Hi, we need our own dual-port 25 gigabit network card. Our server customers are filling racks with 25G switches and buying adapters elsewhere. It plugs into a PCIe x8 slot, takes two SFP28 modules and shows two status lights per port in the aisle. Plan on 100,000 a year and a build cost under $90, chips included. Modules get swapped by hand with the server running, and a latched one has to hold against a 90 N pull. The server's own air comes along the card toward the bracket, at least 1.5 m/s and up to 55 °C. Chips must stay under 105 °C, and the card should run five years nonstop without anyone touching it. Keep it under 16 W and 200 g, and it has to pass Class A emissions.

The fixed sizes: low-profile board, at most 167.65 x 68.9 mm, 1.57 thick, nothing more than 14.47 above it or 2.67 below (bracket excepted). Edge contacts at 1.0 pitch, with the key 59.05 from the bracket's outer face. Full-height bracket, 120.02 x 18.42 x 0.86, and the port mouths must sit inside the standard PCIe connector opening. Port bore 14.0 x 8.95, 48.8 deep, standard SFP hole pattern and latch. Some customers will refit the card with a short bracket, so ours must come off with a normal screwdriver.

We have our own electronics assembly and test lines and a small machine shop. Around us there are the usual moulders, die casters, stampers, extruders, platers, die cutters, board houses and fastener distributors, so pick what suits.

The designer's answer:

**What the slot, the air and the technician ask for**

The power adds up to 14 W: controller 6 W, physical-layer chip 3 W, two modules at 1.5 W and 2 W lost in conversion. The chips need about 9 A near 1 V. Linear regulators would draw those 9 A at 12 V, or 108 W, so the board needs step-down regulators, which aren't modelled yet.

At 1.5 m/s, a stream of 52 x 14 mm carries 1.1 l/s. It warms by 14 / (1.1 x 1.08 x 1.0) = 12 K, so the last of the air is near 67 °C on the hottest day. That leaves 38 K between air and chip.

The mechanical load is the 90 N pull on a latched module. It runs from the latch through the port's shell into the board, then through the bracket into the chassis.

**One cooler for both chips, and no fan**

A fan would have to run 43,800 hours in five years and would add cost, so the server's air does the work.

Separate small coolers are the first alternative. A 25 mm square one on the controller has room for about 40 pins, 9 mm tall. With its base that is 0.0028 m², and at a cautious 40 W/m²K its rise is 6 / (40 x 0.0028) = 54 K. That is too much.

One sink over both chips wins. It is 117 x 52.3 mm, stands 14 mm over the board and starts just behind the ports. Its 403 pins have about 38 mm² each, 0.0155 m² in all, so 9 W raises it by 9 / (40 x 0.0155) = 15 K.

Copper would spread heat better, but this shape holds about 29 cm³. That is 78 g in aluminium and about 260 g in copper, which breaks the 200 g limit alone. The sink is 6063 aluminium.

**Pins from an extrusion**

The section is extruded with 18 fins at 3 mm pitch, tapering from 1.3 to 0.8 mm. Cross-cuts every 5 mm leave pins 2 mm long. They cost surface, but save about 20 g and let air move sideways, which matters because two port shells stand in its way out. A casting would need no cross-cuts, but casting alloys conduct worse.

The base is 4.2 mm thick. M2.5 holes drilled up through the feet end 1 mm below its top. Steps in the outline run between pins, and their 3 mm corners fall in the 3 mm gaps. The sink is anodised black.

**Pressing soft pads without crushing chips**

The chips stand 2.65 and 2.25 mm over the board. A milled seat at 4.35 mm leaves gaps of 1.7 and 2.1 mm for silicone pads of 2.0 and 2.5 mm, squeezed about 15%. The gaps cost 8 K at the controller (6 x 0.0017 / (3 x 0.00044)) and 11 K at the other chip.

If every foot were screwed down hard, the squeeze would follow each chip's height. Instead the four feet round the chips stand 0.5 mm clear. Shoulder screws from below pull them down through wave springs, 4 x 7 = 28 N. A fifth screw clamps a tail foot to the board and locates the sink.

**Two single ports, with the lamps beside them**

A ganged double shell would save width. Two singles use one set of dies at 200,000 a year, and each keeps its own contact with the bracket on all four sides. At 23.5 mm apart, a 7.3 mm web is left between the bracket's windows, which takes one port's pair of lamps.

Each shell is two stampings because they need different metal. The cage has tight folds, 0.2 mm inside, and is 0.25 mm nickel silver, which needs no plating on its cut edges. The floor carries the latch and is 0.25 mm phosphor bronze in spring temper, bent to 0.5 mm and bought as plated strip. Skipping plating after stamping serves the cost aim.

**A latch that needs room underneath**

The latch is a tongue 5.2 mm wide and 10 mm long, cut from the floor. A module's 0.65 mm post bends it down, then drops into a window. The tongue reaches over the board's edge. With the cage flat on the board, it would strike the board when pressed.

So the cage leans 1 degree, rising 0.85 mm from its rear to its mouth. The floor then clears the board's edge by 0.77 mm and the tongue dips less than 0.4 mm there. The lean also lifts the mouth in the PCIe opening.

The stock connector stays level, so a resting module's card would end 0.07 mm too low in it and is lifted. The module's 0.4 mm of play takes that.

**Closing the gap round each mouth**

Thirteen spring fingers round each mouth press on the bracket's window. Fingers cut from the 0.25 mm shell would see 3 x 110,000 x 0.25 x 0.3 / (2 x 2.7²) = 1,700 MPa at 0.3 mm of press, and would stay bent. A separate collar of 0.05 mm bronze sees 340 MPa. Roof holes are 2 mm, small against the 23 mm wavelength at 12.9 GHz.

**Board and bracket**

The board is eight-layer low-loss glass-epoxy at the full permitted size, routed with rounded inside corners and bevelled at the contact edge. Each cage has eleven legs pressed into plated holes. They go in after reflow, so the connector's joints can be inspected first.

The bracket is 0.86 mm steel from a progressive die, nickel-plated so that the collars touch clean metal. Riveting it on would be cheaper, but customers must remove it. Two #4-40 screws pass through the board into tapped tabs.

**Bought parts**

Chips, connectors, lamps, wave springs and screws are bought. The pads and the address label are die-cut sheet.

**Order of assembly**

1. Solder the chips, connectors and small parts.
2. Snap each floor into its cage, slide on the collar and laser-weld the three.
3. Press both cages over their connectors; program and test; stick on the label.
4. Stick the pads to the sink, set it down, drive the tail screw, then the springs and shoulder screws.
5. Slide the bracket over the mouths and drive its two screws.
6. Test both ports under traffic.

**Check against the brief**

- Board and slot: thickness and key are met, at 1.57 mm and 59.05 mm from the bracket's face. The outline is drawn at its 167.65 x 68.9 mm limit, so its tolerance must run only downward. The contacts at 1.0 mm pitch belong to the copper layout; to be tested in a slot.
- Height: met by the sink, ports and screws, with 14.0 of 14.47 mm above and 2.43 of 2.67 mm below, at the bracket screws' tips. The small soldered parts must be chosen to stay within it.
- Bracket, port bore and hole pattern: met, at 120.02 x 18.42 x 0.86 mm, 14.0 x 8.95 x 48.8 mm and the standard SFP positions.
- Mouths inside the PCIe opening: to be tested in a chassis. The shells lie 2.4 to 11.9 mm over the board's underside, but the latch's lip hangs lower, most of all when pressed; that height must be worked out first.
- Two lights per port: to be tested. The bracket has the four holes; the lamps come with the board's small parts and aren't in the model yet.
- Bracket comes off with a screwdriver: met, two cross-recess screws.
- Hand swapping of modules: to be tested over repeated cycles. The post bends the tongue to 3 x 110,000 x 0.25 x 0.9 / (2 x 7.5²) = 660 MPa, near yield, so set and fatigue need working out before release.
- 90 N pull: to be tested. The latch's narrowest section is 2 x 1.0 x 0.25 mm, so 180 MPa in tension, with some bending on top because the tongue slopes; the welds, legs and bracket need a pull test too.
- Chips under 105 °C: to be tested. The sums give 55 + 12 + 15 + 11 = 93 °C at the physical-layer chip's top.
- Power under 16 W: 14 W by budget; to be tested.
- Mass under 200 g: about 150 g by estimate; to be weighed.
- Class A emissions: to be tested.
- Five years nonstop: to be tested. Nothing runs or wears in steady use, but capacitors and pads age in hot air, and their lives are still to be calculated.
- 100,000 a year: to be tested on the line. Dies, extrusion and automatic placement suit it.
- $90: not costed. The fanless sink, pre-plated strip, bare cages and shared port tooling serve it.

Three weak spots stay open. The modules sit downstream of the sink, in air near 64 °C on the hottest day. Their own heat adds 1.5 / (40 x 0.0016) = 23 K, and ordinary modules allow only 70 °C. The shells need sinks, and the buyer must also be asked for cooler air or hotter-rated modules. The connector lifts each module's rear, by up to 0.22 mm once the contacts centre its card; its maker must confirm that. A hard push on a module bends the bracket's face between flange and tongue, where the windows leave little metal, and so does the 90 N pull. I must calculate that bending, and deepen the face's lip if it yields.

design.py (build123d, millimetres) builds the pieces and their assembly, and ends with product, the parts list, where each made piece names the folder of its shop programs. Its other words: joins: how the copies of a body hold; flexible: thin and springy; order: each copy with the way it comes from, and how far; show: about six seconds of the product at work; stands: false if it is held, hung or bolted down; mounted: what a wall, door or bench holds; part_of: the larger machine; limbs: a latch, tab or flap that bends as part of its piece; yearly: how many are made in a year; spec: the ratings, loads, sizes and flows of such a product; tools: tool points with their payload.

FILE: design.py
"""Dual-port SFP28 network adapter: a low-profile PCIe x8 card with the full-height bracket."""
from math import cos, radians, sin, tan

from build123d import *

# Card frame: x = 0 at the finger tips, y = 0 at the board's bracket end, z = 0 on its underside.

# Board (PCIe CEM, low profile, half length)
BOARD_L, BOARD_H, BOARD_T = 167.65, 68.9, 1.57
EDGE_X, EAR_X, EAR_L = -12.75, -4.5, 15
GUARD_Y, GUARD_HOLE = (33.35, 41.35), (-9.2, 37.35)
FINGERS_Y, KEY_Y, KEY_W, KEY_DEPTH = (45, 96.3), 57.15, 1.9, 8.4
BEVEL, BEVEL_DEPTH, LEAD_IN, ROUT_R = 20, 1.3, 0.5, 1
MOUNT_D, PILOT_D, SINK_HOLE_D, SHOULDER_HOLE_D = 3.2, 3, 2.7, 3.7  # the screws' holes, of which the close one locates the bracket

# Cage (SFP: bore 14 x 8.95 x 48.8); origin under the middle of the mouth
PORTS_X, MOUTH_Y = (-51.7, -28.2), -4.8
BORE_W, BORE_H, BORE_L, CAGE_T, CAGE_R = 14, 8.95, 48.8, 0.25, 0.2
CAGE_W, CAGE_H = BORE_W + 2 * CAGE_T, BORE_H + 2 * CAGE_T
WALL_X, REAR_Y = (BORE_W + CAGE_T) / 2, BORE_L + CAGE_T / 2
TILT = 1  # PCI cage: it rises from its rear wall, so that the mouth lies within the PCIe connector opening
MOUTH_Z = REAR_Y * sin(radians(TILT))
REAR_W, REAR_FOOT_Z, CORNER_GAP = 13, 0.5, 0.3  # the rear wall stands clear of the data pairs
VENT_D, VENT_X, VENT_Y, VENT_PITCH = 2, 4, 7.5, 4.5
VENTS = [(x, VENT_Y + row * VENT_PITCH) for row in range(1, 9) for x in ((0,) if row % 2 else (-VENT_X, VENT_X))]
LEG = [(0.9, 0), (1.2, -0.6), (1.2, -1), (0.5, -2.3)]  # width by depth: only the part beside the eye is wider than the hole
LEG_SHOULDER, LEG_HOLE_D, EYE_W, EYE_Z = 1.8, 1.05, 0.4, (0, -1.55)
SIDE_LEGS = {-1: [REAR_Y - d for d in (37.1, 27.1, 17.1, 7.1)], 1: [REAR_Y - d for d in (32.1, 22.1, 12.1, 2.1)]}  # SFP host pattern
REAR_LEGS = (-4.8, 0, 4.8)
FLOOR_L, FLOOR_R, FLAP_H, FLAP_PLAY = 34.5, 0.5, 5, 0.02
WALL_FOOT = CAGE_T + FLOOR_R  # the walls stand this high over the floor's bends
FLAP_X = CAGE_W / 2 + FLAP_PLAY + CAGE_T / 2
CHEEK_L, CHEEK_H = 5, CAGE_H - WALL_FOOT  # the flaps are taller under the collar
LAP_Y, LAP_L, LAP_Z = REAR_Y + CAGE_T + FLAP_PLAY, 2.5, (REAR_FOOT_Z, 8.6)  # the side walls fold round the rear wall
LEG_SLOT = (LEG_SHOULDER + 0.4, 6.5, 1.2)  # length, inner end and top of the floor's slots for the legs
CLASPS_Y, CLASP_W, CLASP_L, CLASP_Z, CLASP_RISE, CLASP_PLAY = (7.5, 18.5, 29.5), 3.5, 1.8, 2.2, 12, 0.05
CLASP_WINDOW = (CLASP_W + 2 * CLASP_PLAY, CLASP_L + 2 * CLASP_PLAY)
LATCH_W, LATCH_SLIT, LATCH_LIP, LATCH_DROP = 5.2, 0.5, 1.3, 30
LATCH_RISE, LATCH_SWING = 2, 7.5  # the window stands 0.25 proud and swings through 1.0, past the module's post of 0.65
LATCH_L, LATCH_KINK, LATCH_R = 10, 9.25, 1
POST_Y, CATCH_W, CATCH_PLAY, CATCH_SIDE, CATCH_END = 2.5, 3.2, 0.15, 2.7, 5.7  # window for the SFP module's latch post, whose shoulder is 2.5 behind the mouth
CATCH = [(-CATCH_W / 2, CATCH_SIDE), (-CATCH_W / 2, POST_Y - CATCH_PLAY), (CATCH_W / 2, POST_Y - CATCH_PLAY), (CATCH_W / 2, CATCH_SIDE), (0, CATCH_END)]

# EMI collar; each finger runs from just behind the mouth to just behind the bracket
COLLAR_T, BAND_L, FINGER_ROOT, CREST_Y, FINGER_END, FINGER_SLIT, FINGER_R = 0.05, 0.8, 1, 3.7, 4.5, 0.3, 0.6
WINDOW_GAP, FINGER_PRESS, FINGER_TIP = 0.6, 0.3, 0.75  # the tips stand free behind the bracket
COLLAR_W, COLLAR_R = 2 * FLAP_X + CAGE_T, FLOOR_R + CAGE_T
ROOF_FINGERS, SIDE_FINGERS, COLLAR_OPEN = 5, 3, 6.4
FINGER_PATH = [(BAND_L / 2, COLLAR_T / 2), (FINGER_ROOT, COLLAR_T / 2), (CREST_Y, WINDOW_GAP + FINGER_PRESS), (FINGER_END, FINGER_TIP)]

# Host connector (SFP, 20 contacts)
SOCKET, SOCKET_Y, SOCKET_SLOT = (11.2, 9.2, 5.4), 38.4, (9.4, 6, 1.3)
SOCKET_SLOT_Z = 3.3  # the slot's middle over the board, for the card of an SFP module on the cage's floor
PEG_X, PEG_Y, PEG_D, PEG_HOLE_D = 4.8, REAR_Y - 6.2, 1.45, 1.55

# Bracket (PCIe CEM, full height)
BRACKET_T, BRACKET_R, BRACKET_L, BRACKET_W = 0.86, 0.5, 120.02, 18.42
FACE_Y, FLANGE_X, TOP_Z = KEY_Y - 59.05, -104.86, 17.15
LOW_Z, MID_Z, TIP_X = TOP_Z - BRACKET_W, TOP_Z - BRACKET_W / 2, FLANGE_X + BRACKET_L
FLANGE_L, FLANGE_Z, NECK_X, CORNER_R = 11.43, (TOP_Z - 21.59, TOP_Z - 2.54), (FLANGE_X + 4.56, FLANGE_X + 3.94), 1.27
SLOT_Y, SLOT_W = FACE_Y - 5.08, 4.42
NOTCH_Y, NOTCH_Z, NOTCH_W = FACE_Y - 7.24, TOP_Z - 12.45, 3.05
WING_Y, WING_SLANT, WING_BEND = NOTCH_Y - 0.5, 35, 14  # the notch's two corners are turned down
TONGUE_X, TONGUE_W, TIP_L, TIP_BEND, TIP_R = FLANGE_X + 112.75, 10.19, 5.07, 5, 1.91
LIP_X, LIP_Y, LIP_RELIEF = (-85.8, -9.8), 1.7, 1.2
TABS_X, TAB_Y, TAB_W, TAB_END = (-64.4, -9.35), 7.5, 7.95, FACE_Y + 12.57
TAB_HOLES = list(zip(TABS_X, (PILOT_D, MOUNT_D)))
TAB_RELIEF, RELIEF_Z, WAIST_Z = 1.7, 0.9, -0.4  # the edge is set in between the tabs
THREAD_D, THREAD_P, BOSS_H = 2.845, 0.635, 0.9  # drawn collars tapped #4-40
ROUND_HOLE, ROUND_HOLE_D = (2.2, MID_Z), 5.3
WINDOW, WINDOW_R = (COLLAR_W + 2 * WINDOW_GAP, CAGE_H + 2 * WINDOW_GAP), 0.5
WINDOW_Z = BOARD_T + MOUTH_Z - CREST_Y * sin(radians(TILT)) + CAGE_H / 2
LATCH_NOTCH = (COLLAR_OPEN, 0.3)  # room and stop for the tongue under each window
LAMPS_X, LAMP_Z, LAMP_D = [port + d for port in PORTS_X for d in (10.1, 13.3)], 2.8, 2

# Heat sink; origin on the board's top
FINS, FIN_X, FIN_PITCH, FIN_ROOT, FIN_TIP = 18, -66.1, 3, 1.3, 0.8
ROWS, SINK_Y, ROW_PITCH, PIN_L = 24, 46.5, 5, 2
UNDER_Z, ROOT_Z, SINK_H, FOOT = 3.5, 7.7, 14, 6
SINK_X = (FIN_X - FIN_ROOT / 2, FIN_X + (FINS - 1) * FIN_PITCH + FIN_ROOT / 2)
SINK_L, MILL_R = (ROWS - 1) * ROW_PITCH + PIN_L, 3


def between_fins(n):
    return FIN_X + (n - 0.5) * FIN_PITCH


def row_y(n):
    return SINK_Y + n * ROW_PITCH


SINK_CUTS = [(-1, between_fins(3), row_y(11) + PIN_L, row_y(19)),  # side, inner edge, from, to
             (-1, between_fins(1), row_y(18), row_y(ROWS)),
             (1, between_fins(FINS - 1), row_y(20) + PIN_L, row_y(ROWS))]
RAILS_X = (SINK_X[0] + FOOT / 2, SINK_X[1] - FOOT / 2)
MID_FOOT, REAR_FOOT, END_FOOT = [row_y(n) + PIN_L - FOOT / 2 for n in (11, 20, ROWS - 1)]
SPRUNG_FEET = [(RAILS_X[0], SINK_Y + FOOT / 2), (RAILS_X[1], SINK_Y + FOOT), *[(x, MID_FOOT) for x in RAILS_X]]  # round the chips
TAIL_FOOT = (RAILS_X[1], REAR_FOOT)  # screwed to the board: it locates and earths the sink
FEET = [*SPRUNG_FEET, TAIL_FOOT]
REST = (RAILS_X[0], END_FOOT)  # a plain foot that backs the board's far corner
SINK_SCREW_D, SINK_SCREW_P, SINK_SCREW_L, SINK_TAP, SINK_DRILL = 2.5, 0.45, 6, 6, 6.7
FLOAT = 0.5  # the sprung feet stand clear of the board, so that four springs of 7 N alone press the pads
SHOULDER_D, SHOULDER_L, SHOULDER_THREAD, SHOULDER_HEAD = 3.5, 3.5, 4, (6, 0.7)
SPRING_D, SPRING_BORE, SPRING_L = 6, 4, SHOULDER_L - FLOAT - BOARD_T

# Chips, their pads and the label
CHIP_X = sum(PORTS_X) / 2
MAC_Y, MAC_W, MAC_H, MAC_PAD = 90, 25, 2.65, (21, 2)
PHY_Y, PHY_W, PHY_H, PHY_PAD = 64, 17, 2.25, (14, 2.5)
SEAT_W, SEAT_Y, SEAT_Z, SEAT_R = 26, (PHY_Y - 10, MAC_Y + 14), 4.35, 8  # milled seat for the pads
LABEL, LABEL_AT, SHEET_R = (6.5, 20, 0.1), (-64.4, 22), 1

LIFT = -FLANGE_Z[0]
UP = (Align.CENTER, Align.CENTER, Align.MIN)


def bent(plane, path, t, r):
    """Section of a strip of thickness t along its middle line, with inside radius r at each bend."""
    with BuildSketch() as section:
        with BuildLine():
            FilletPolyline(*path, radius=r + t / 2)
        trace(line_width=t)
    return plane * section.sketch


def block(x, y, z):
    """A box between two values on each axis."""
    (x0, x1), (y0, y1), (z0, z1) = sorted(x), sorted(y), sorted(z)
    return Solid.make_box(x1 - x0, y1 - y0, z1 - z0, Plane(origin=(x0, y0, z0)))


def rounded(corners):
    """A face from corners (u, v) or (u, v, radius)."""
    with BuildSketch() as outline:
        Polygon(*[c[:2] for c in corners], align=None)
        for u, v, r in [c for c in corners if len(c) == 3]:
            fillet(outline.vertices().sort_by_distance((u, v, 0))[0], r)
    return outline.sketch


def board_outline():
    key0, key1 = KEY_Y - KEY_W / 2, KEY_Y + KEY_W / 2
    return rounded([
        (-BOARD_H, 0), (EAR_X, 0), (EAR_X, EAR_L), (EDGE_X, EAR_L, ROUT_R),
        (EDGE_X, GUARD_Y[0], ROUT_R), (EAR_X, GUARD_Y[0]), (EAR_X, GUARD_Y[1]), (EDGE_X, GUARD_Y[1], 1.8),
        (EDGE_X, FINGERS_Y[0], 1.8), (-LEAD_IN, FINGERS_Y[0]), (0, FINGERS_Y[0] + LEAD_IN),
        (0, key0 - LEAD_IN), (-LEAD_IN, key0), (-KEY_DEPTH, key0, 0.9), (-KEY_DEPTH, key1, 0.9), (-LEAD_IN, key1), (0, key1 + LEAD_IN),
        (0, FINGERS_Y[1] - LEAD_IN), (-LEAD_IN, FINGERS_Y[1]), (EDGE_X, FINGERS_Y[1], ROUT_R), (EDGE_X, BOARD_L), (-BOARD_H, BOARD_L)])


LEGS = [(side * WALL_X, y) for side, ys in SIDE_LEGS.items() for y in ys] + [(x, REAR_Y) for x in REAR_LEGS]


def make_board():
    with BuildPart() as board:
        extrude(board_outline(), BOARD_T, dir=(0, 0, 1))
        with BuildSketch():
            for d, places in ((MOUNT_D, [GUARD_HOLE]), (SINK_HOLE_D, [TAIL_FOOT]), (SHOULDER_HOLE_D, SPRUNG_FEET), *[(d, [(x, TAB_Y)]) for x, d in TAB_HOLES]):
                with Locations(*places):
                    Circle(d / 2)
            with Locations(*[(x, MOUTH_Y) for x in PORTS_X]):
                with Locations(*LEGS):
                    Circle(LEG_HOLE_D / 2)
                with Locations((-PEG_X, PEG_Y), (PEG_X, PEG_Y)):
                    Circle(PEG_HOLE_D / 2)
        extrude(amount=BOARD_T, mode=Mode.SUBTRACT)
        rise = BEVEL_DEPTH * tan(radians(BEVEL))
        with BuildSketch(Plane.XZ):  # bevel of the PCIe edge
            Polygon((-BEVEL_DEPTH, 0), (0, 0), (0, rise), align=None)
            Polygon((-BEVEL_DEPTH, BOARD_T), (0, BOARD_T - rise), (0, BOARD_T), align=None)
        extrude(amount=-BOARD_L, mode=Mode.SUBTRACT)
    return board.part


def bracket_outline():
    """The face as seen from outside, without its reliefs."""
    taper, neck = (BRACKET_W - TONGUE_W) / 2, TOP_Z - FLANGE_Z[1]
    return [(FLANGE_X - BRACKET_T, FLANGE_Z[0]), (NECK_X[0] - LOW_Z + FLANGE_Z[0], FLANGE_Z[0]), (NECK_X[0], LOW_Z, BRACKET_R),
            (TONGUE_X - taper, LOW_Z, BRACKET_R), (TONGUE_X, LOW_Z + taper, BRACKET_R), (TIP_X, LOW_Z + taper, TIP_R),
            (TIP_X, TOP_Z - taper, TIP_R), (TONGUE_X, TOP_Z - taper, BRACKET_R), (TONGUE_X - taper, TOP_Z, BRACKET_R),
            (NECK_X[1] + neck, TOP_Z, BRACKET_R), (NECK_X[1], FLANGE_Z[1], BRACKET_R), (FLANGE_X - BRACKET_T, FLANGE_Z[1])]


def wing_line(side):
    """The slanted line (y, z) about which one corner of the flange's notch is turned down."""
    z, end_y = NOTCH_Z + side * NOTCH_W / 2, FACE_Y - FLANGE_L
    return (WING_Y, z), (end_y, z + side * (WING_Y - end_y) * tan(radians(WING_SLANT)))


def port_window(x):
    """Corners (x, z, radius) of one port's window, with its notch."""
    (w, h), (notch_w, notch_h) = WINDOW, LATCH_NOTCH
    low = WINDOW_Z - h / 2
    half = [(notch_w / 2 - notch_h, low - notch_h), (notch_w / 2, low), (w / 2, low), (w / 2, low + h)]
    return [(x + side * u, z, WINDOW_R) for side in (1, -1) for u, z in half[::side]]


def make_bracket():
    t, r = BRACKET_T, BRACKET_R
    mid_y, end_y, through = FACE_Y + t / 2, FACE_Y - FLANGE_L, (FACE_Y - 1, FACE_Y + 1)
    lip_z = TOP_Z - t - r
    with BuildPart() as bracket:
        # flange, face and tongue
        path = [(FLANGE_X - t / 2, end_y), (FLANGE_X - t / 2, mid_y), (TIP_X - TIP_L, mid_y), (TIP_X + 1, mid_y - (TIP_L + 1) * tan(radians(TIP_BEND)))]
        extrude(bent(Plane.XY, path, t, r), BRACKET_W, both=True)
        extrude(Plane.XZ * rounded(bracket_outline()), 2 * FLANGE_L, both=True, mode=Mode.INTERSECT)
        fillet([e for e in bracket.edges().filter_by(Axis.X) if abs(e.center().Y - end_y) < 0.01], CORNER_R)
        with BuildSketch(Plane.YZ.offset(FLANGE_X)):  # chassis screw's slot and locating notch
            SlotCenterPoint((SLOT_Y, FLANGE_Z[0]), (SLOT_Y, LOW_Z), SLOT_W)
            with Locations((end_y, NOTCH_Z)):
                RectangleRounded(2 * (NOTCH_Y - end_y), NOTCH_W, r)
        extrude(amount=-t, mode=Mode.SUBTRACT)
        for side in (-1, 1):
            root, tip = wing_line(side)
            corner = extrude(Plane.YZ.offset(FLANGE_X) * rounded([root, tip, (end_y, root[1])]), 2 * t, both=True, mode=Mode.SUBTRACT)
            along = Vector(0, *tip) - Vector(0, *root)
            plane = Plane((FLANGE_X - t / 2, *root), x_dir=along.rotate(Axis.X, side * 90), z_dir=along * side)
            path = [(-1, 0), (0, 0), (3, 3 * tan(radians(WING_BEND)))]
            add(extrude(bent(plane, path, t, r), FLANGE_L, both=True, mode=Mode.PRIVATE) & corner)
        # stiffening lip and screw tabs
        add(block(LIP_X, through, (lip_z, TOP_Z)), mode=Mode.SUBTRACT)
        path = [(mid_y, lip_z - t), (mid_y, TOP_Z - t / 2), (LIP_Y, TOP_Z - t / 2)]
        extrude(bent(Plane.YZ.offset(LIP_X[0]), path, t, r), LIP_X[1] - LIP_X[0], dir=(1, 0, 0))
        add(block(TABS_X, through, (LOW_Z, WAIST_Z)), mode=Mode.SUBTRACT)
        for x in TABS_X:
            add(block((x - TAB_W / 2, x + TAB_W / 2), through, (LOW_Z, r)), mode=Mode.SUBTRACT)
            extrude(bent(Plane.YZ.offset(x), [(mid_y, r + t), (mid_y, -t / 2), (TAB_END, -t / 2)], t, r), TAB_W / 2, both=True)
            with Locations((x, TAB_Y, -t - BOSS_H)):
                Cylinder((THREAD_D + t) / 2, BOSS_H, align=UP)
                Cylinder(THREAD_D / 2, BOSS_H + t, align=UP, mode=Mode.SUBTRACT)
        fillet(bracket.edges().filter_by(Axis.Z).group_by(Axis.Y)[-1], CORNER_R)
        with BuildSketch(Plane.XZ.offset(-FACE_Y)):
            add([rounded(port_window(x)) for x in PORTS_X])
            with Locations(*[(x, LAMP_Z) for x in LAMPS_X]):
                Circle(LAMP_D / 2)
            with Locations(ROUND_HOLE):
                Circle(ROUND_HOLE_D / 2)
            for x in (LIP_X[0] - LIP_RELIEF / 2, LIP_X[1] + LIP_RELIEF / 2):  # bend reliefs
                SlotCenterPoint((x, TOP_Z), (x, lip_z), LIP_RELIEF)
            for x in [tab + side * (TAB_W + TAB_RELIEF) / 2 for tab in TABS_X for side in (-1, 1)]:
                SlotCenterPoint((x, LOW_Z), (x, RELIEF_Z - TAB_RELIEF / 2), TAB_RELIEF)
        extrude(amount=-t, mode=Mode.SUBTRACT)
    return bracket.part


def on_board(y, z):
    """The cage's own (y, z) of a point y behind the mouth and z over the board."""
    c, s = cos(radians(TILT)), sin(radians(TILT))
    return y * c - (z - MOUTH_Z) * s, y * s + (z - MOUTH_Z) * c


def leg_outline(u, foot=0, place=lambda u, z: (u, z)):
    """An eye-of-needle leg at u, in (u, z); under an edge that stands foot high, it has shoulders that seat on its pad."""
    half = [(LEG_SHOULDER, 0)] * bool(foot) + LEG
    leg = [place(u + side * w / 2, z) for side in (-1, 1) for w, z in half[::-side]]
    return [(leg[0][0], foot), *leg, (leg[-1][0], foot)] if foot else leg


def wall_edge(side):
    """A side wall's lower edge (y, z): over the floor, then on the board."""
    step, ys = FLOOR_L + CORNER_GAP, SIDE_LEGS[side]
    return [(0, WALL_FOOT), *[c for y in ys if y < step for c in leg_outline(y, WALL_FOOT, on_board)], (step, WALL_FOOT), (step, on_board(step, 0)[1]),
            *[c for y in ys if y > step for c in leg_outline(y, 0, on_board)], (BORE_L - CAGE_R, 0)]


def rear_edge():
    return [(-REAR_W / 2, REAR_FOOT_Z), *[c for x in REAR_LEGS for c in leg_outline(x, REAR_FOOT_Z)], (REAR_W / 2, REAR_FOOT_Z)]


def make_cage():
    t, top = CAGE_T, CAGE_H - CAGE_T / 2
    wall_end, eaves = BORE_L - CAGE_R, LAP_Z[1]
    with BuildPart() as cage:
        extrude(bent(Plane.XZ, [(-WALL_X, eaves), (-WALL_X, top), (WALL_X, top), (WALL_X, eaves)], t, CAGE_R), wall_end, dir=(0, 1, 0))
        extrude(bent(Plane.YZ, [(wall_end - 1, top), (REAR_Y, top), (REAR_Y, eaves)], t, CAGE_R), REAR_W / 2, both=True)
        walls = [(Plane.YZ.offset(side * WALL_X), wall_edge(side), [[on_board(y, z) for z in EYE_Z] for y in ys]) for side, ys in SIDE_LEGS.items()]
        for plane, edge, eyes in [*walls, (Plane.XZ.offset(-REAR_Y), rear_edge(), [[(x, z) for z in EYE_Z] for x in REAR_LEGS])]:
            with BuildSketch(plane):
                Polygon(*edge, (edge[-1][0], eaves), (edge[0][0], eaves), align=None)
                for a, b in eyes:
                    SlotCenterPoint((Vector(a) + Vector(b)) / 2, b, EYE_W, mode=Mode.SUBTRACT)
            extrude(amount=t / 2, both=True)
        for side in (-1, 1):  # laps that close the rear corners
            path = [(side * WALL_X, wall_end), (side * WALL_X, LAP_Y), (side * (WALL_X - LAP_L), LAP_Y)]
            extrude(bent(Plane.XY.offset(LAP_Z[0]), path, t, CAGE_R), LAP_Z[1] - LAP_Z[0], dir=(0, 0, 1))
        for side in (-1, 1):  # lanced clasps that catch the floor's flaps
            for y in CLASPS_Y:
                with Locations((side * WALL_X, y, CLASP_Z)):
                    Box(t, CLASP_W, CLASP_L, align=UP, mode=Mode.SUBTRACT)
                with Locations(Pos(side * WALL_X, y, CLASP_Z) * Rot(0, side * CLASP_RISE, 0) * Pos(0, 0, -t / 4)):
                    Box(t, CLASP_W - 0.02, CLASP_L + t / 4 - 0.02, align=UP)
        with Locations(*[(x, y, CAGE_H) for x, y in VENTS]):
            Hole(VENT_D / 2, t)
    return cage.part

def make_cage_floor():
    t = CAGE_T
    with BuildPart() as floor:
        for height, length in ((FLAP_H, FLOOR_L), (CHEEK_H, CHEEK_L)):
            path = [(-FLAP_X, height), (-FLAP_X, t / 2), (FLAP_X, t / 2), (FLAP_X, height)]
            extrude(bent(Plane.XZ, path, t, FLOOR_R), length, dir=(0, 1, 0))
        # latch tongue between two round-ended slits, with a lead-in lip and the window that holds the module's post
        with BuildSketch():
            Rectangle(LATCH_W, 2 * LATCH_L)
            with GridLocations(LATCH_W + LATCH_SLIT, 0, 2, 1):
                SlotOverall(2 * LATCH_L, LATCH_SLIT, rotation=90)
        extrude(amount=t, mode=Mode.SUBTRACT)
        crest = t / 2 + (LATCH_KINK - LATCH_LIP) * tan(radians(LATCH_RISE))
        lip = (LATCH_LIP * (1 - cos(radians(LATCH_DROP))), crest - LATCH_LIP * sin(radians(LATCH_DROP)))
        extrude(bent(Plane.YZ, [lip, (LATCH_LIP, crest), (LATCH_KINK, t / 2), (LATCH_L, t / 2)], t, LATCH_R), LATCH_W / 2, both=True)
        extrude(rounded([(*c, t) for c in CATCH]), crest + t, both=True, mode=Mode.SUBTRACT)
        for side, ys in SIDE_LEGS.items():
            for y in [y for y in ys if y < FLOOR_L]:
                add(block((side * LEG_SLOT[1], side * CAGE_W), (y - LEG_SLOT[0] / 2, y + LEG_SLOT[0] / 2), (0, LEG_SLOT[2])), mode=Mode.SUBTRACT)
        with Locations(*[(0, y, CLASP_Z) for y in CLASPS_Y]):
            Box(2 * CAGE_W, *CLASP_WINDOW, align=UP, mode=Mode.SUBTRACT)
    return floor.part


def collar_sides():
    """Each flat of the collar: its middle on the cage (x, z), its turn from the roof, its length and its fingers."""
    under = COLLAR_W / 2 - COLLAR_R - COLLAR_OPEN / 2
    low, wall = (COLLAR_OPEN + under) / 2, CAGE_H - 2 * COLLAR_R
    return [((-low, 0), -180, under, 1), ((-COLLAR_W / 2, CAGE_H / 2), -90, wall, SIDE_FINGERS), ((0, CAGE_H), 0, COLLAR_W - 2 * COLLAR_R, ROOF_FINGERS),
            ((COLLAR_W / 2, CAGE_H / 2), 90, wall, SIDE_FINGERS), ((low, 0), 180, under, 1)]


def make_collar():
    t = COLLAR_T
    w, low, top = (COLLAR_W + t) / 2, -t / 2, CAGE_H + t / 2
    with BuildPart() as collar:
        path = [(-COLLAR_OPEN / 2, low), (-w, low), (-w, top), (w, top), (w, low), (COLLAR_OPEN / 2, low)]
        extrude(bent(Plane.XZ, path, t, COLLAR_R), BAND_L, dir=(0, 1, 0))
        for (x, z), turn, length, count in collar_sides():
            pitch = length / count
            finger = extrude(bent(Plane.YZ, FINGER_PATH, t, FINGER_R), (pitch - FINGER_SLIT) / 2, both=True, mode=Mode.PRIVATE)
            with Locations(Pos(x, 0, z) * Rot(0, turn, 0)):
                with GridLocations(pitch, 0, count, 1):
                    add(finger)
    return collar.part


def sink_section():
    """The extruded section: a base on two rails, with tapered, round-tipped fins."""
    left, right = SINK_X
    shoulder = SINK_H - FIN_TIP / 2
    with BuildSketch() as section:
        Polygon((left, 0), (left + FOOT, 0), (left + FOOT, UNDER_Z), (right - FOOT, UNDER_Z), (right - FOOT, 0), (right, 0), (right, ROOT_Z), (left, ROOT_Z), align=None)
        with BuildSketch(mode=Mode.PRIVATE) as fin:
            with BuildLine():
                side = Polyline((FIN_TIP / 2, shoulder), (FIN_ROOT / 2, ROOT_Z), (-FIN_ROOT / 2, ROOT_Z), (-FIN_TIP / 2, shoulder))
                ThreePointArc(side @ 1, (0, SINK_H), side @ 0)
            make_face()
        with Locations(*[(FIN_X + n * FIN_PITCH, 0) for n in range(FINS)]):
            add(fin.sketch)
    return section.sketch


def make_heat_sink():
    left, right = SINK_X
    with BuildPart() as sink:
        extrude(Plane.XZ.offset(-SINK_Y) * sink_section(), SINK_L, dir=(0, 1, 0))
        with BuildSketch():  # the rails stay only as feet
            with Locations(((left + right) / 2, SINK_Y + SINK_L / 2)):
                Rectangle(right - left, SINK_L)
            with Locations(*FEET, REST):
                Rectangle(FOOT, FOOT, mode=Mode.SUBTRACT)
        extrude(amount=UNDER_Z, mode=Mode.SUBTRACT)
        with Locations(*SPRUNG_FEET):
            Box(FOOT, FOOT, FLOAT, align=UP, mode=Mode.SUBTRACT)
        with BuildSketch():
            with Locations((CHIP_X, sum(SEAT_Y) / 2)):
                RectangleRounded(SEAT_W, SEAT_Y[1] - SEAT_Y[0], SEAT_R)
        extrude(amount=SEAT_Z, mode=Mode.SUBTRACT)
        with BuildSketch():  # stepped outline
            for side, x, y0, y1 in SINK_CUTS:
                with Locations((x + side * FOOT, (y0 + y1) / 2)):
                    RectangleRounded(2 * FOOT, y1 - y0, MILL_R)
        extrude(amount=SINK_H, mode=Mode.SUBTRACT)
        add([block(SINK_X, (row_y(n) + PIN_L, row_y(n + 1)), (ROOT_Z, SINK_H)) for n in range(ROWS - 1)], mode=Mode.SUBTRACT)  # cross cuts
        with Locations(*FEET):
            Cylinder(SINK_SCREW_D / 2, SINK_TAP, align=UP, mode=Mode.SUBTRACT)
            Cylinder((SINK_SCREW_D - SINK_SCREW_P) / 2, SINK_DRILL, align=UP, mode=Mode.SUBTRACT)
    return sink.part


def make_sheet(width, length, thickness):
    with BuildPart() as sheet:
        with BuildSketch():
            RectangleRounded(width, length, SHEET_R)
        extrude(amount=thickness)
    return sheet.part


def make_controller_pad():
    return make_sheet(MAC_PAD[0], *MAC_PAD)


def make_phy_pad():
    return make_sheet(PHY_PAD[0], *PHY_PAD)


def make_label():
    return make_sheet(*LABEL)


def make_chip(width, height):
    with BuildPart() as chip:
        Box(width, width, height / 2, align=UP)
        Box(width - 2, width - 2, height, align=UP)
    return chip.part


def make_connector():
    with BuildPart() as connector:
        with Locations((0, SOCKET_Y + SOCKET[1] / 2)):
            Box(*SOCKET, align=UP)
        with Locations((0, SOCKET_Y + SOCKET_SLOT[1] / 2, SOCKET_SLOT_Z)):
            Box(*SOCKET_SLOT, mode=Mode.SUBTRACT)
        with Locations((-PEG_X, PEG_Y, -1), (PEG_X, PEG_Y, -1)):
            Cylinder(PEG_D / 2, 1, align=UP)
    return connector.part


def make_screw(d, length, head_d, head_h):
    with BuildPart() as screw:
        Cylinder(head_d / 2, head_h, align=UP)
        fillet(screw.edges().sort_by(Axis.Z)[-1], head_h / 2)
        with Locations((0, 0, -length)):
            Cylinder(d / 2, length, align=UP)
        with Locations((0, 0, head_h / 3)):  # cross recess
            for turn in (0, 90):
                Box(d, d / 5, head_h, rotation=(0, 0, turn), align=UP, mode=Mode.SUBTRACT)
    return screw.part


def make_shoulder_screw():
    head_d, head_h = SHOULDER_HEAD
    with BuildPart() as screw:
        add(make_screw(SINK_SCREW_D, SHOULDER_L + SHOULDER_THREAD, head_d, head_h))
        with Locations((0, 0, -SHOULDER_L)):
            Cylinder(SHOULDER_D / 2, SHOULDER_L, align=UP)
    return screw.part


def make_sink_spring():
    with BuildPart() as spring:
        Cylinder(SPRING_D / 2, SPRING_L, align=UP)
        Hole(SPRING_BORE / 2)
    return spring.part


def cage_place(x):
    return Pos(x, MOUTH_Y, LIFT + BOARD_T + MOUTH_Z) * Rot(-TILT, 0, 0)


def in_cage(x, y, z):
    """Where a point of the middle plane of the cage at x lies in the product."""
    return list((cage_place(x) * Pos(0, y, z)).position)


if __name__ == "__main__":
    card = Pos(0, 0, LIFT)
    top = card * Pos(0, 0, BOARD_T)
    ports = [cage_place(x) for x in PORTS_X]
    cage, cage_floor, collar, connector = make_cage(), make_cage_floor(), make_collar(), make_connector()
    sink_screw, bracket_screw = make_screw(SINK_SCREW_D, SINK_SCREW_L, 5, 2.1), make_screw(THREAD_D, 4, 5.5, 2)
    shoulder_screw, sink_spring = make_shoulder_screw(), make_sink_spring()
    assembly = Compound(children=[
        card * make_board(),  # Board-1
        card * make_bracket(),  # Bracket-1
        *[port * cage for port in ports],  # Cage
        *[port * cage_floor for port in ports],  # Cage floor
        *[port * collar for port in ports],  # EMI spring collar
        *[top * Pos(x, MOUTH_Y) * connector for x in PORTS_X],  # SFP connector
        top * Pos(CHIP_X, MAC_Y) * make_chip(MAC_W, MAC_H),  # Controller chip-1
        top * Pos(CHIP_X, PHY_Y) * make_chip(PHY_W, PHY_H),  # PHY chip-1
        top * Pos(CHIP_X, MAC_Y, SEAT_Z - MAC_PAD[1]) * make_controller_pad(),  # Controller thermal pad-1
        top * Pos(CHIP_X, PHY_Y, SEAT_Z - PHY_PAD[1]) * make_phy_pad(),  # PHY thermal pad-1
        top * make_heat_sink(),  # Heat sink-1
        top * Pos(*LABEL_AT) * make_label(),  # Label-1
        card * Pos(*TAIL_FOOT) * Rot(180, 0, 0) * sink_screw,  # Sink screw-1
        *[card * Pos(x, y, -SPRING_L) * sink_spring for x, y in SPRUNG_FEET],  # Sink spring
        *[card * Pos(x, y, -SPRING_L) * Rot(180, 0, 0) * shoulder_screw for x, y in SPRUNG_FEET],  # Sink shoulder screw
        *[top * Pos(x, TAB_Y) * bracket_screw for x in TABS_X],  # Bracket screw
    ])

PORTS = (1, 2)
CAGE_OUT, CAGE_DOWN = [0, -cos(radians(TILT)), sin(radians(TILT))], [0, -sin(radians(TILT)), -cos(radians(TILT))]
product = {
    "name": "Dual-port SFP28 network adapter, PCIe x8",
    "yearly": 100000,
    "pieces": {
        "Board": {"folder": "board", "material": "FR4", "finish": "#1f8a58 plastic"},  # a low-loss grade under solder mask
        "Bracket": {"folder": "bracket", "material": "steel DC01", "finish": "nickel",
                    "threads": [{"male": False, "d": THREAD_D, "pitch": THREAD_P, "from": [x, TAB_Y, 0], "to": [x, TAB_Y, -BRACKET_T - BOSS_H]} for x in TABS_X]},
        "Cage": {"folder": "cage", "material": "nickel silver", "finish": "nickel silver"},
        "Cage floor": {"folder": "cage_floor", "material": "phosphor bronze", "finish": "nickel"},  # pre-plated C5210 strip, spring temper
        "EMI spring collar": {"folder": "collar", "material": "phosphor bronze", "finish": "nickel", "flexible": True},  # the same kind of strip
        "Heat sink": {"folder": "heat_sink", "material": "aluminium 6063-T6", "finish": "black anodised"},
        "Controller thermal pad": {"folder": "controller_pad", "material": "silicone", "finish": "grey rubber"},  # ceramic-filled, 3 W/mK, gives 15% at 0.05 MPa
        "PHY thermal pad": {"folder": "phy_pad", "material": "silicone", "finish": "grey rubber"},  # the same sheet
        "Label": {"folder": "label", "material": "PET", "finish": "white plastic"},
        "SFP connector": {"bought": "SFP28 host connector, 20 contacts at 0.8, surface mount", "finish": "black plastic", "grams": 0.8},
        "Controller chip": {"bought": "Ethernet controller chip, BGA 576, 25 x 25, 6 W", "finish": "nickel", "grams": 5},
        "PHY chip": {"bought": "dual 25G PHY chip, BGA 256, 17 x 17, 3 W", "finish": "black plastic", "grams": 1.5},
        "Sink screw": {"bought": "ISO7045 M2.5x6"},  # with a locking patch
        "Sink shoulder screw": {"bought": "low-head shoulder screw 3.5 x 3.5, M2.5, cross recess, locking patch", "finish": "zinc steel", "material": "steel", "grams": 0.6,
                                "threads": [{"male": True, "d": SINK_SCREW_D, "pitch": SINK_SCREW_P, "from": [0, 0, -SHOULDER_L], "to": [0, 0, -SHOULDER_L - SHOULDER_THREAD]}]},
        "Sink spring": {"bought": "crest-to-crest wave spring 6 x 4, free 4, 7 N at 1.4, solid 0.9", "finish": "stainless steel", "material": "stainless steel", "grams": 0.1},
        "Bracket screw": {"bought": "pan head screw #4-40 x 5/32, cross recess, locking patch", "finish": "zinc steel", "material": "steel", "grams": 0.5,
                          "threads": [{"male": True, "d": THREAD_D, "pitch": THREAD_P, "from": [0, 0, 0], "to": [0, 0, -4]}]},
    },
    "joins": [["Controller chip-1", "Board-1", "solder"], ["PHY chip-1", "Board-1", "solder"], ["Label-1", "Board-1", "glue"],
              ["Controller thermal pad-1", "Heat sink-1", "glue"], ["PHY thermal pad-1", "Heat sink-1", "glue"],  # their own tack, then the springs' squeeze
              *[join for n in PORTS for join in (
                  [f"SFP connector-{n}", "Board-1", "solder"], [f"Cage floor-{n}", f"Cage-{n}", "snap"],
                  [f"Cage floor-{n}", f"Cage-{n}", "weld"],  # laser spots at the mouth and every 3 along the flaps
                  [f"EMI spring collar-{n}", f"Cage-{n}", "weld"], [f"EMI spring collar-{n}", f"Cage floor-{n}", "weld"],  # laser spots through the band
                  [f"Cage-{n}", "Board-1", "press"])]],
    # A module's post or bail bends each tongue, along its whole length and not about a hinge
    "limbs": [{"name": f"latch {n}", "of": f"Cage floor-{n}", "box": [[-(LATCH_W + LATCH_SLIT) / 2, -1, -1], [(LATCH_W + LATCH_SLIT) / 2, LATCH_L, 1]],
               "at": in_cage(x, LATCH_L, CAGE_T / 2), "axis": [1, 0, 0], "range": [0, LATCH_SWING]} for n, x in zip(PORTS, PORTS_X)],
    "order": [
        {"put": ["Board-1"]},
        {"put": ["Controller chip-1", "PHY chip-1", "SFP connector-1", "SFP connector-2"], "from": [0, 0, 1], "travel": 10},
        *[step for n in PORTS for step in (
            {"group": f"cage {n}", "steps": [{"put": [f"Cage-{n}"]}, {"put": [f"Cage floor-{n}"], "from": CAGE_DOWN, "travel": 14},
                                             {"put": [f"EMI spring collar-{n}"], "from": CAGE_OUT, "travel": 12}]},
            {"put": [f"@cage {n}"], "from": [0, 0, 1], "travel": 20})],
        {"put": ["Label-1"], "from": [0, 0, 1], "travel": 15},
        {"group": "sink", "steps": [{"put": ["Heat sink-1"]}, {"put": ["Controller thermal pad-1", "PHY thermal pad-1"], "from": [0, 0, -1], "travel": 10}]},
        {"put": ["@sink"], "from": [0, 0, 1], "travel": 20},
        {"put": ["Sink screw-1"], "from": [0, 0, -1], "travel": 12},
        *[{"put": [f"{name}-{n + 1}" for n in range(len(SPRUNG_FEET))], "from": [0, 0, -1], "travel": 12} for name in ("Sink spring", "Sink shoulder screw")],
        {"put": ["Bracket-1"], "from": [0, -1, 0], "travel": 25},
        {"put": ["Bracket screw-1", "Bracket screw-2"], "from": [0, 0, 1], "travel": 25}],
    "show": [{"move": {"latch 1": LATCH_SWING}, "seconds": 0.8}, {"move": {"latch 1": 0}, "seconds": 0.5},
             {"move": {"latch 2": LATCH_SWING}, "seconds": 0.8}, {"move": {"latch 2": 0}, "seconds": 0.5},
             {"light": True, "seconds": 1.2}, {"light": False, "seconds": 0.5}, {"light": True, "seconds": 1.7}],
    "stands": False, "mounted": ["Bracket-1"], "part_of": "server",  # the slot also holds the gold edge
    "spec": {"mates": [["Board-1", "PCIe card"], ["Bracket-1", "PCIe bracket"], ["Cage-1", "SFP cage"]],
             "swap": {"pull": [-1, 0, 0], "grip": "Bracket-1", "tools": True},
             "air": {"in": [0, 1, 0], "watts": 14, "rise": 12}, "volts": 12, "watts": 14, "grams": 150,
             "loads": [{"on": "Cage floor-1", "newtons": 90, "way": [0, -1, 0], "at": in_cage(PORTS_X[0], POST_Y - CATCH_PLAY, CAGE_T)},
                       {"on": "SFP connector-1", "newtons": 40, "way": [0, 1, 0]}]},
}
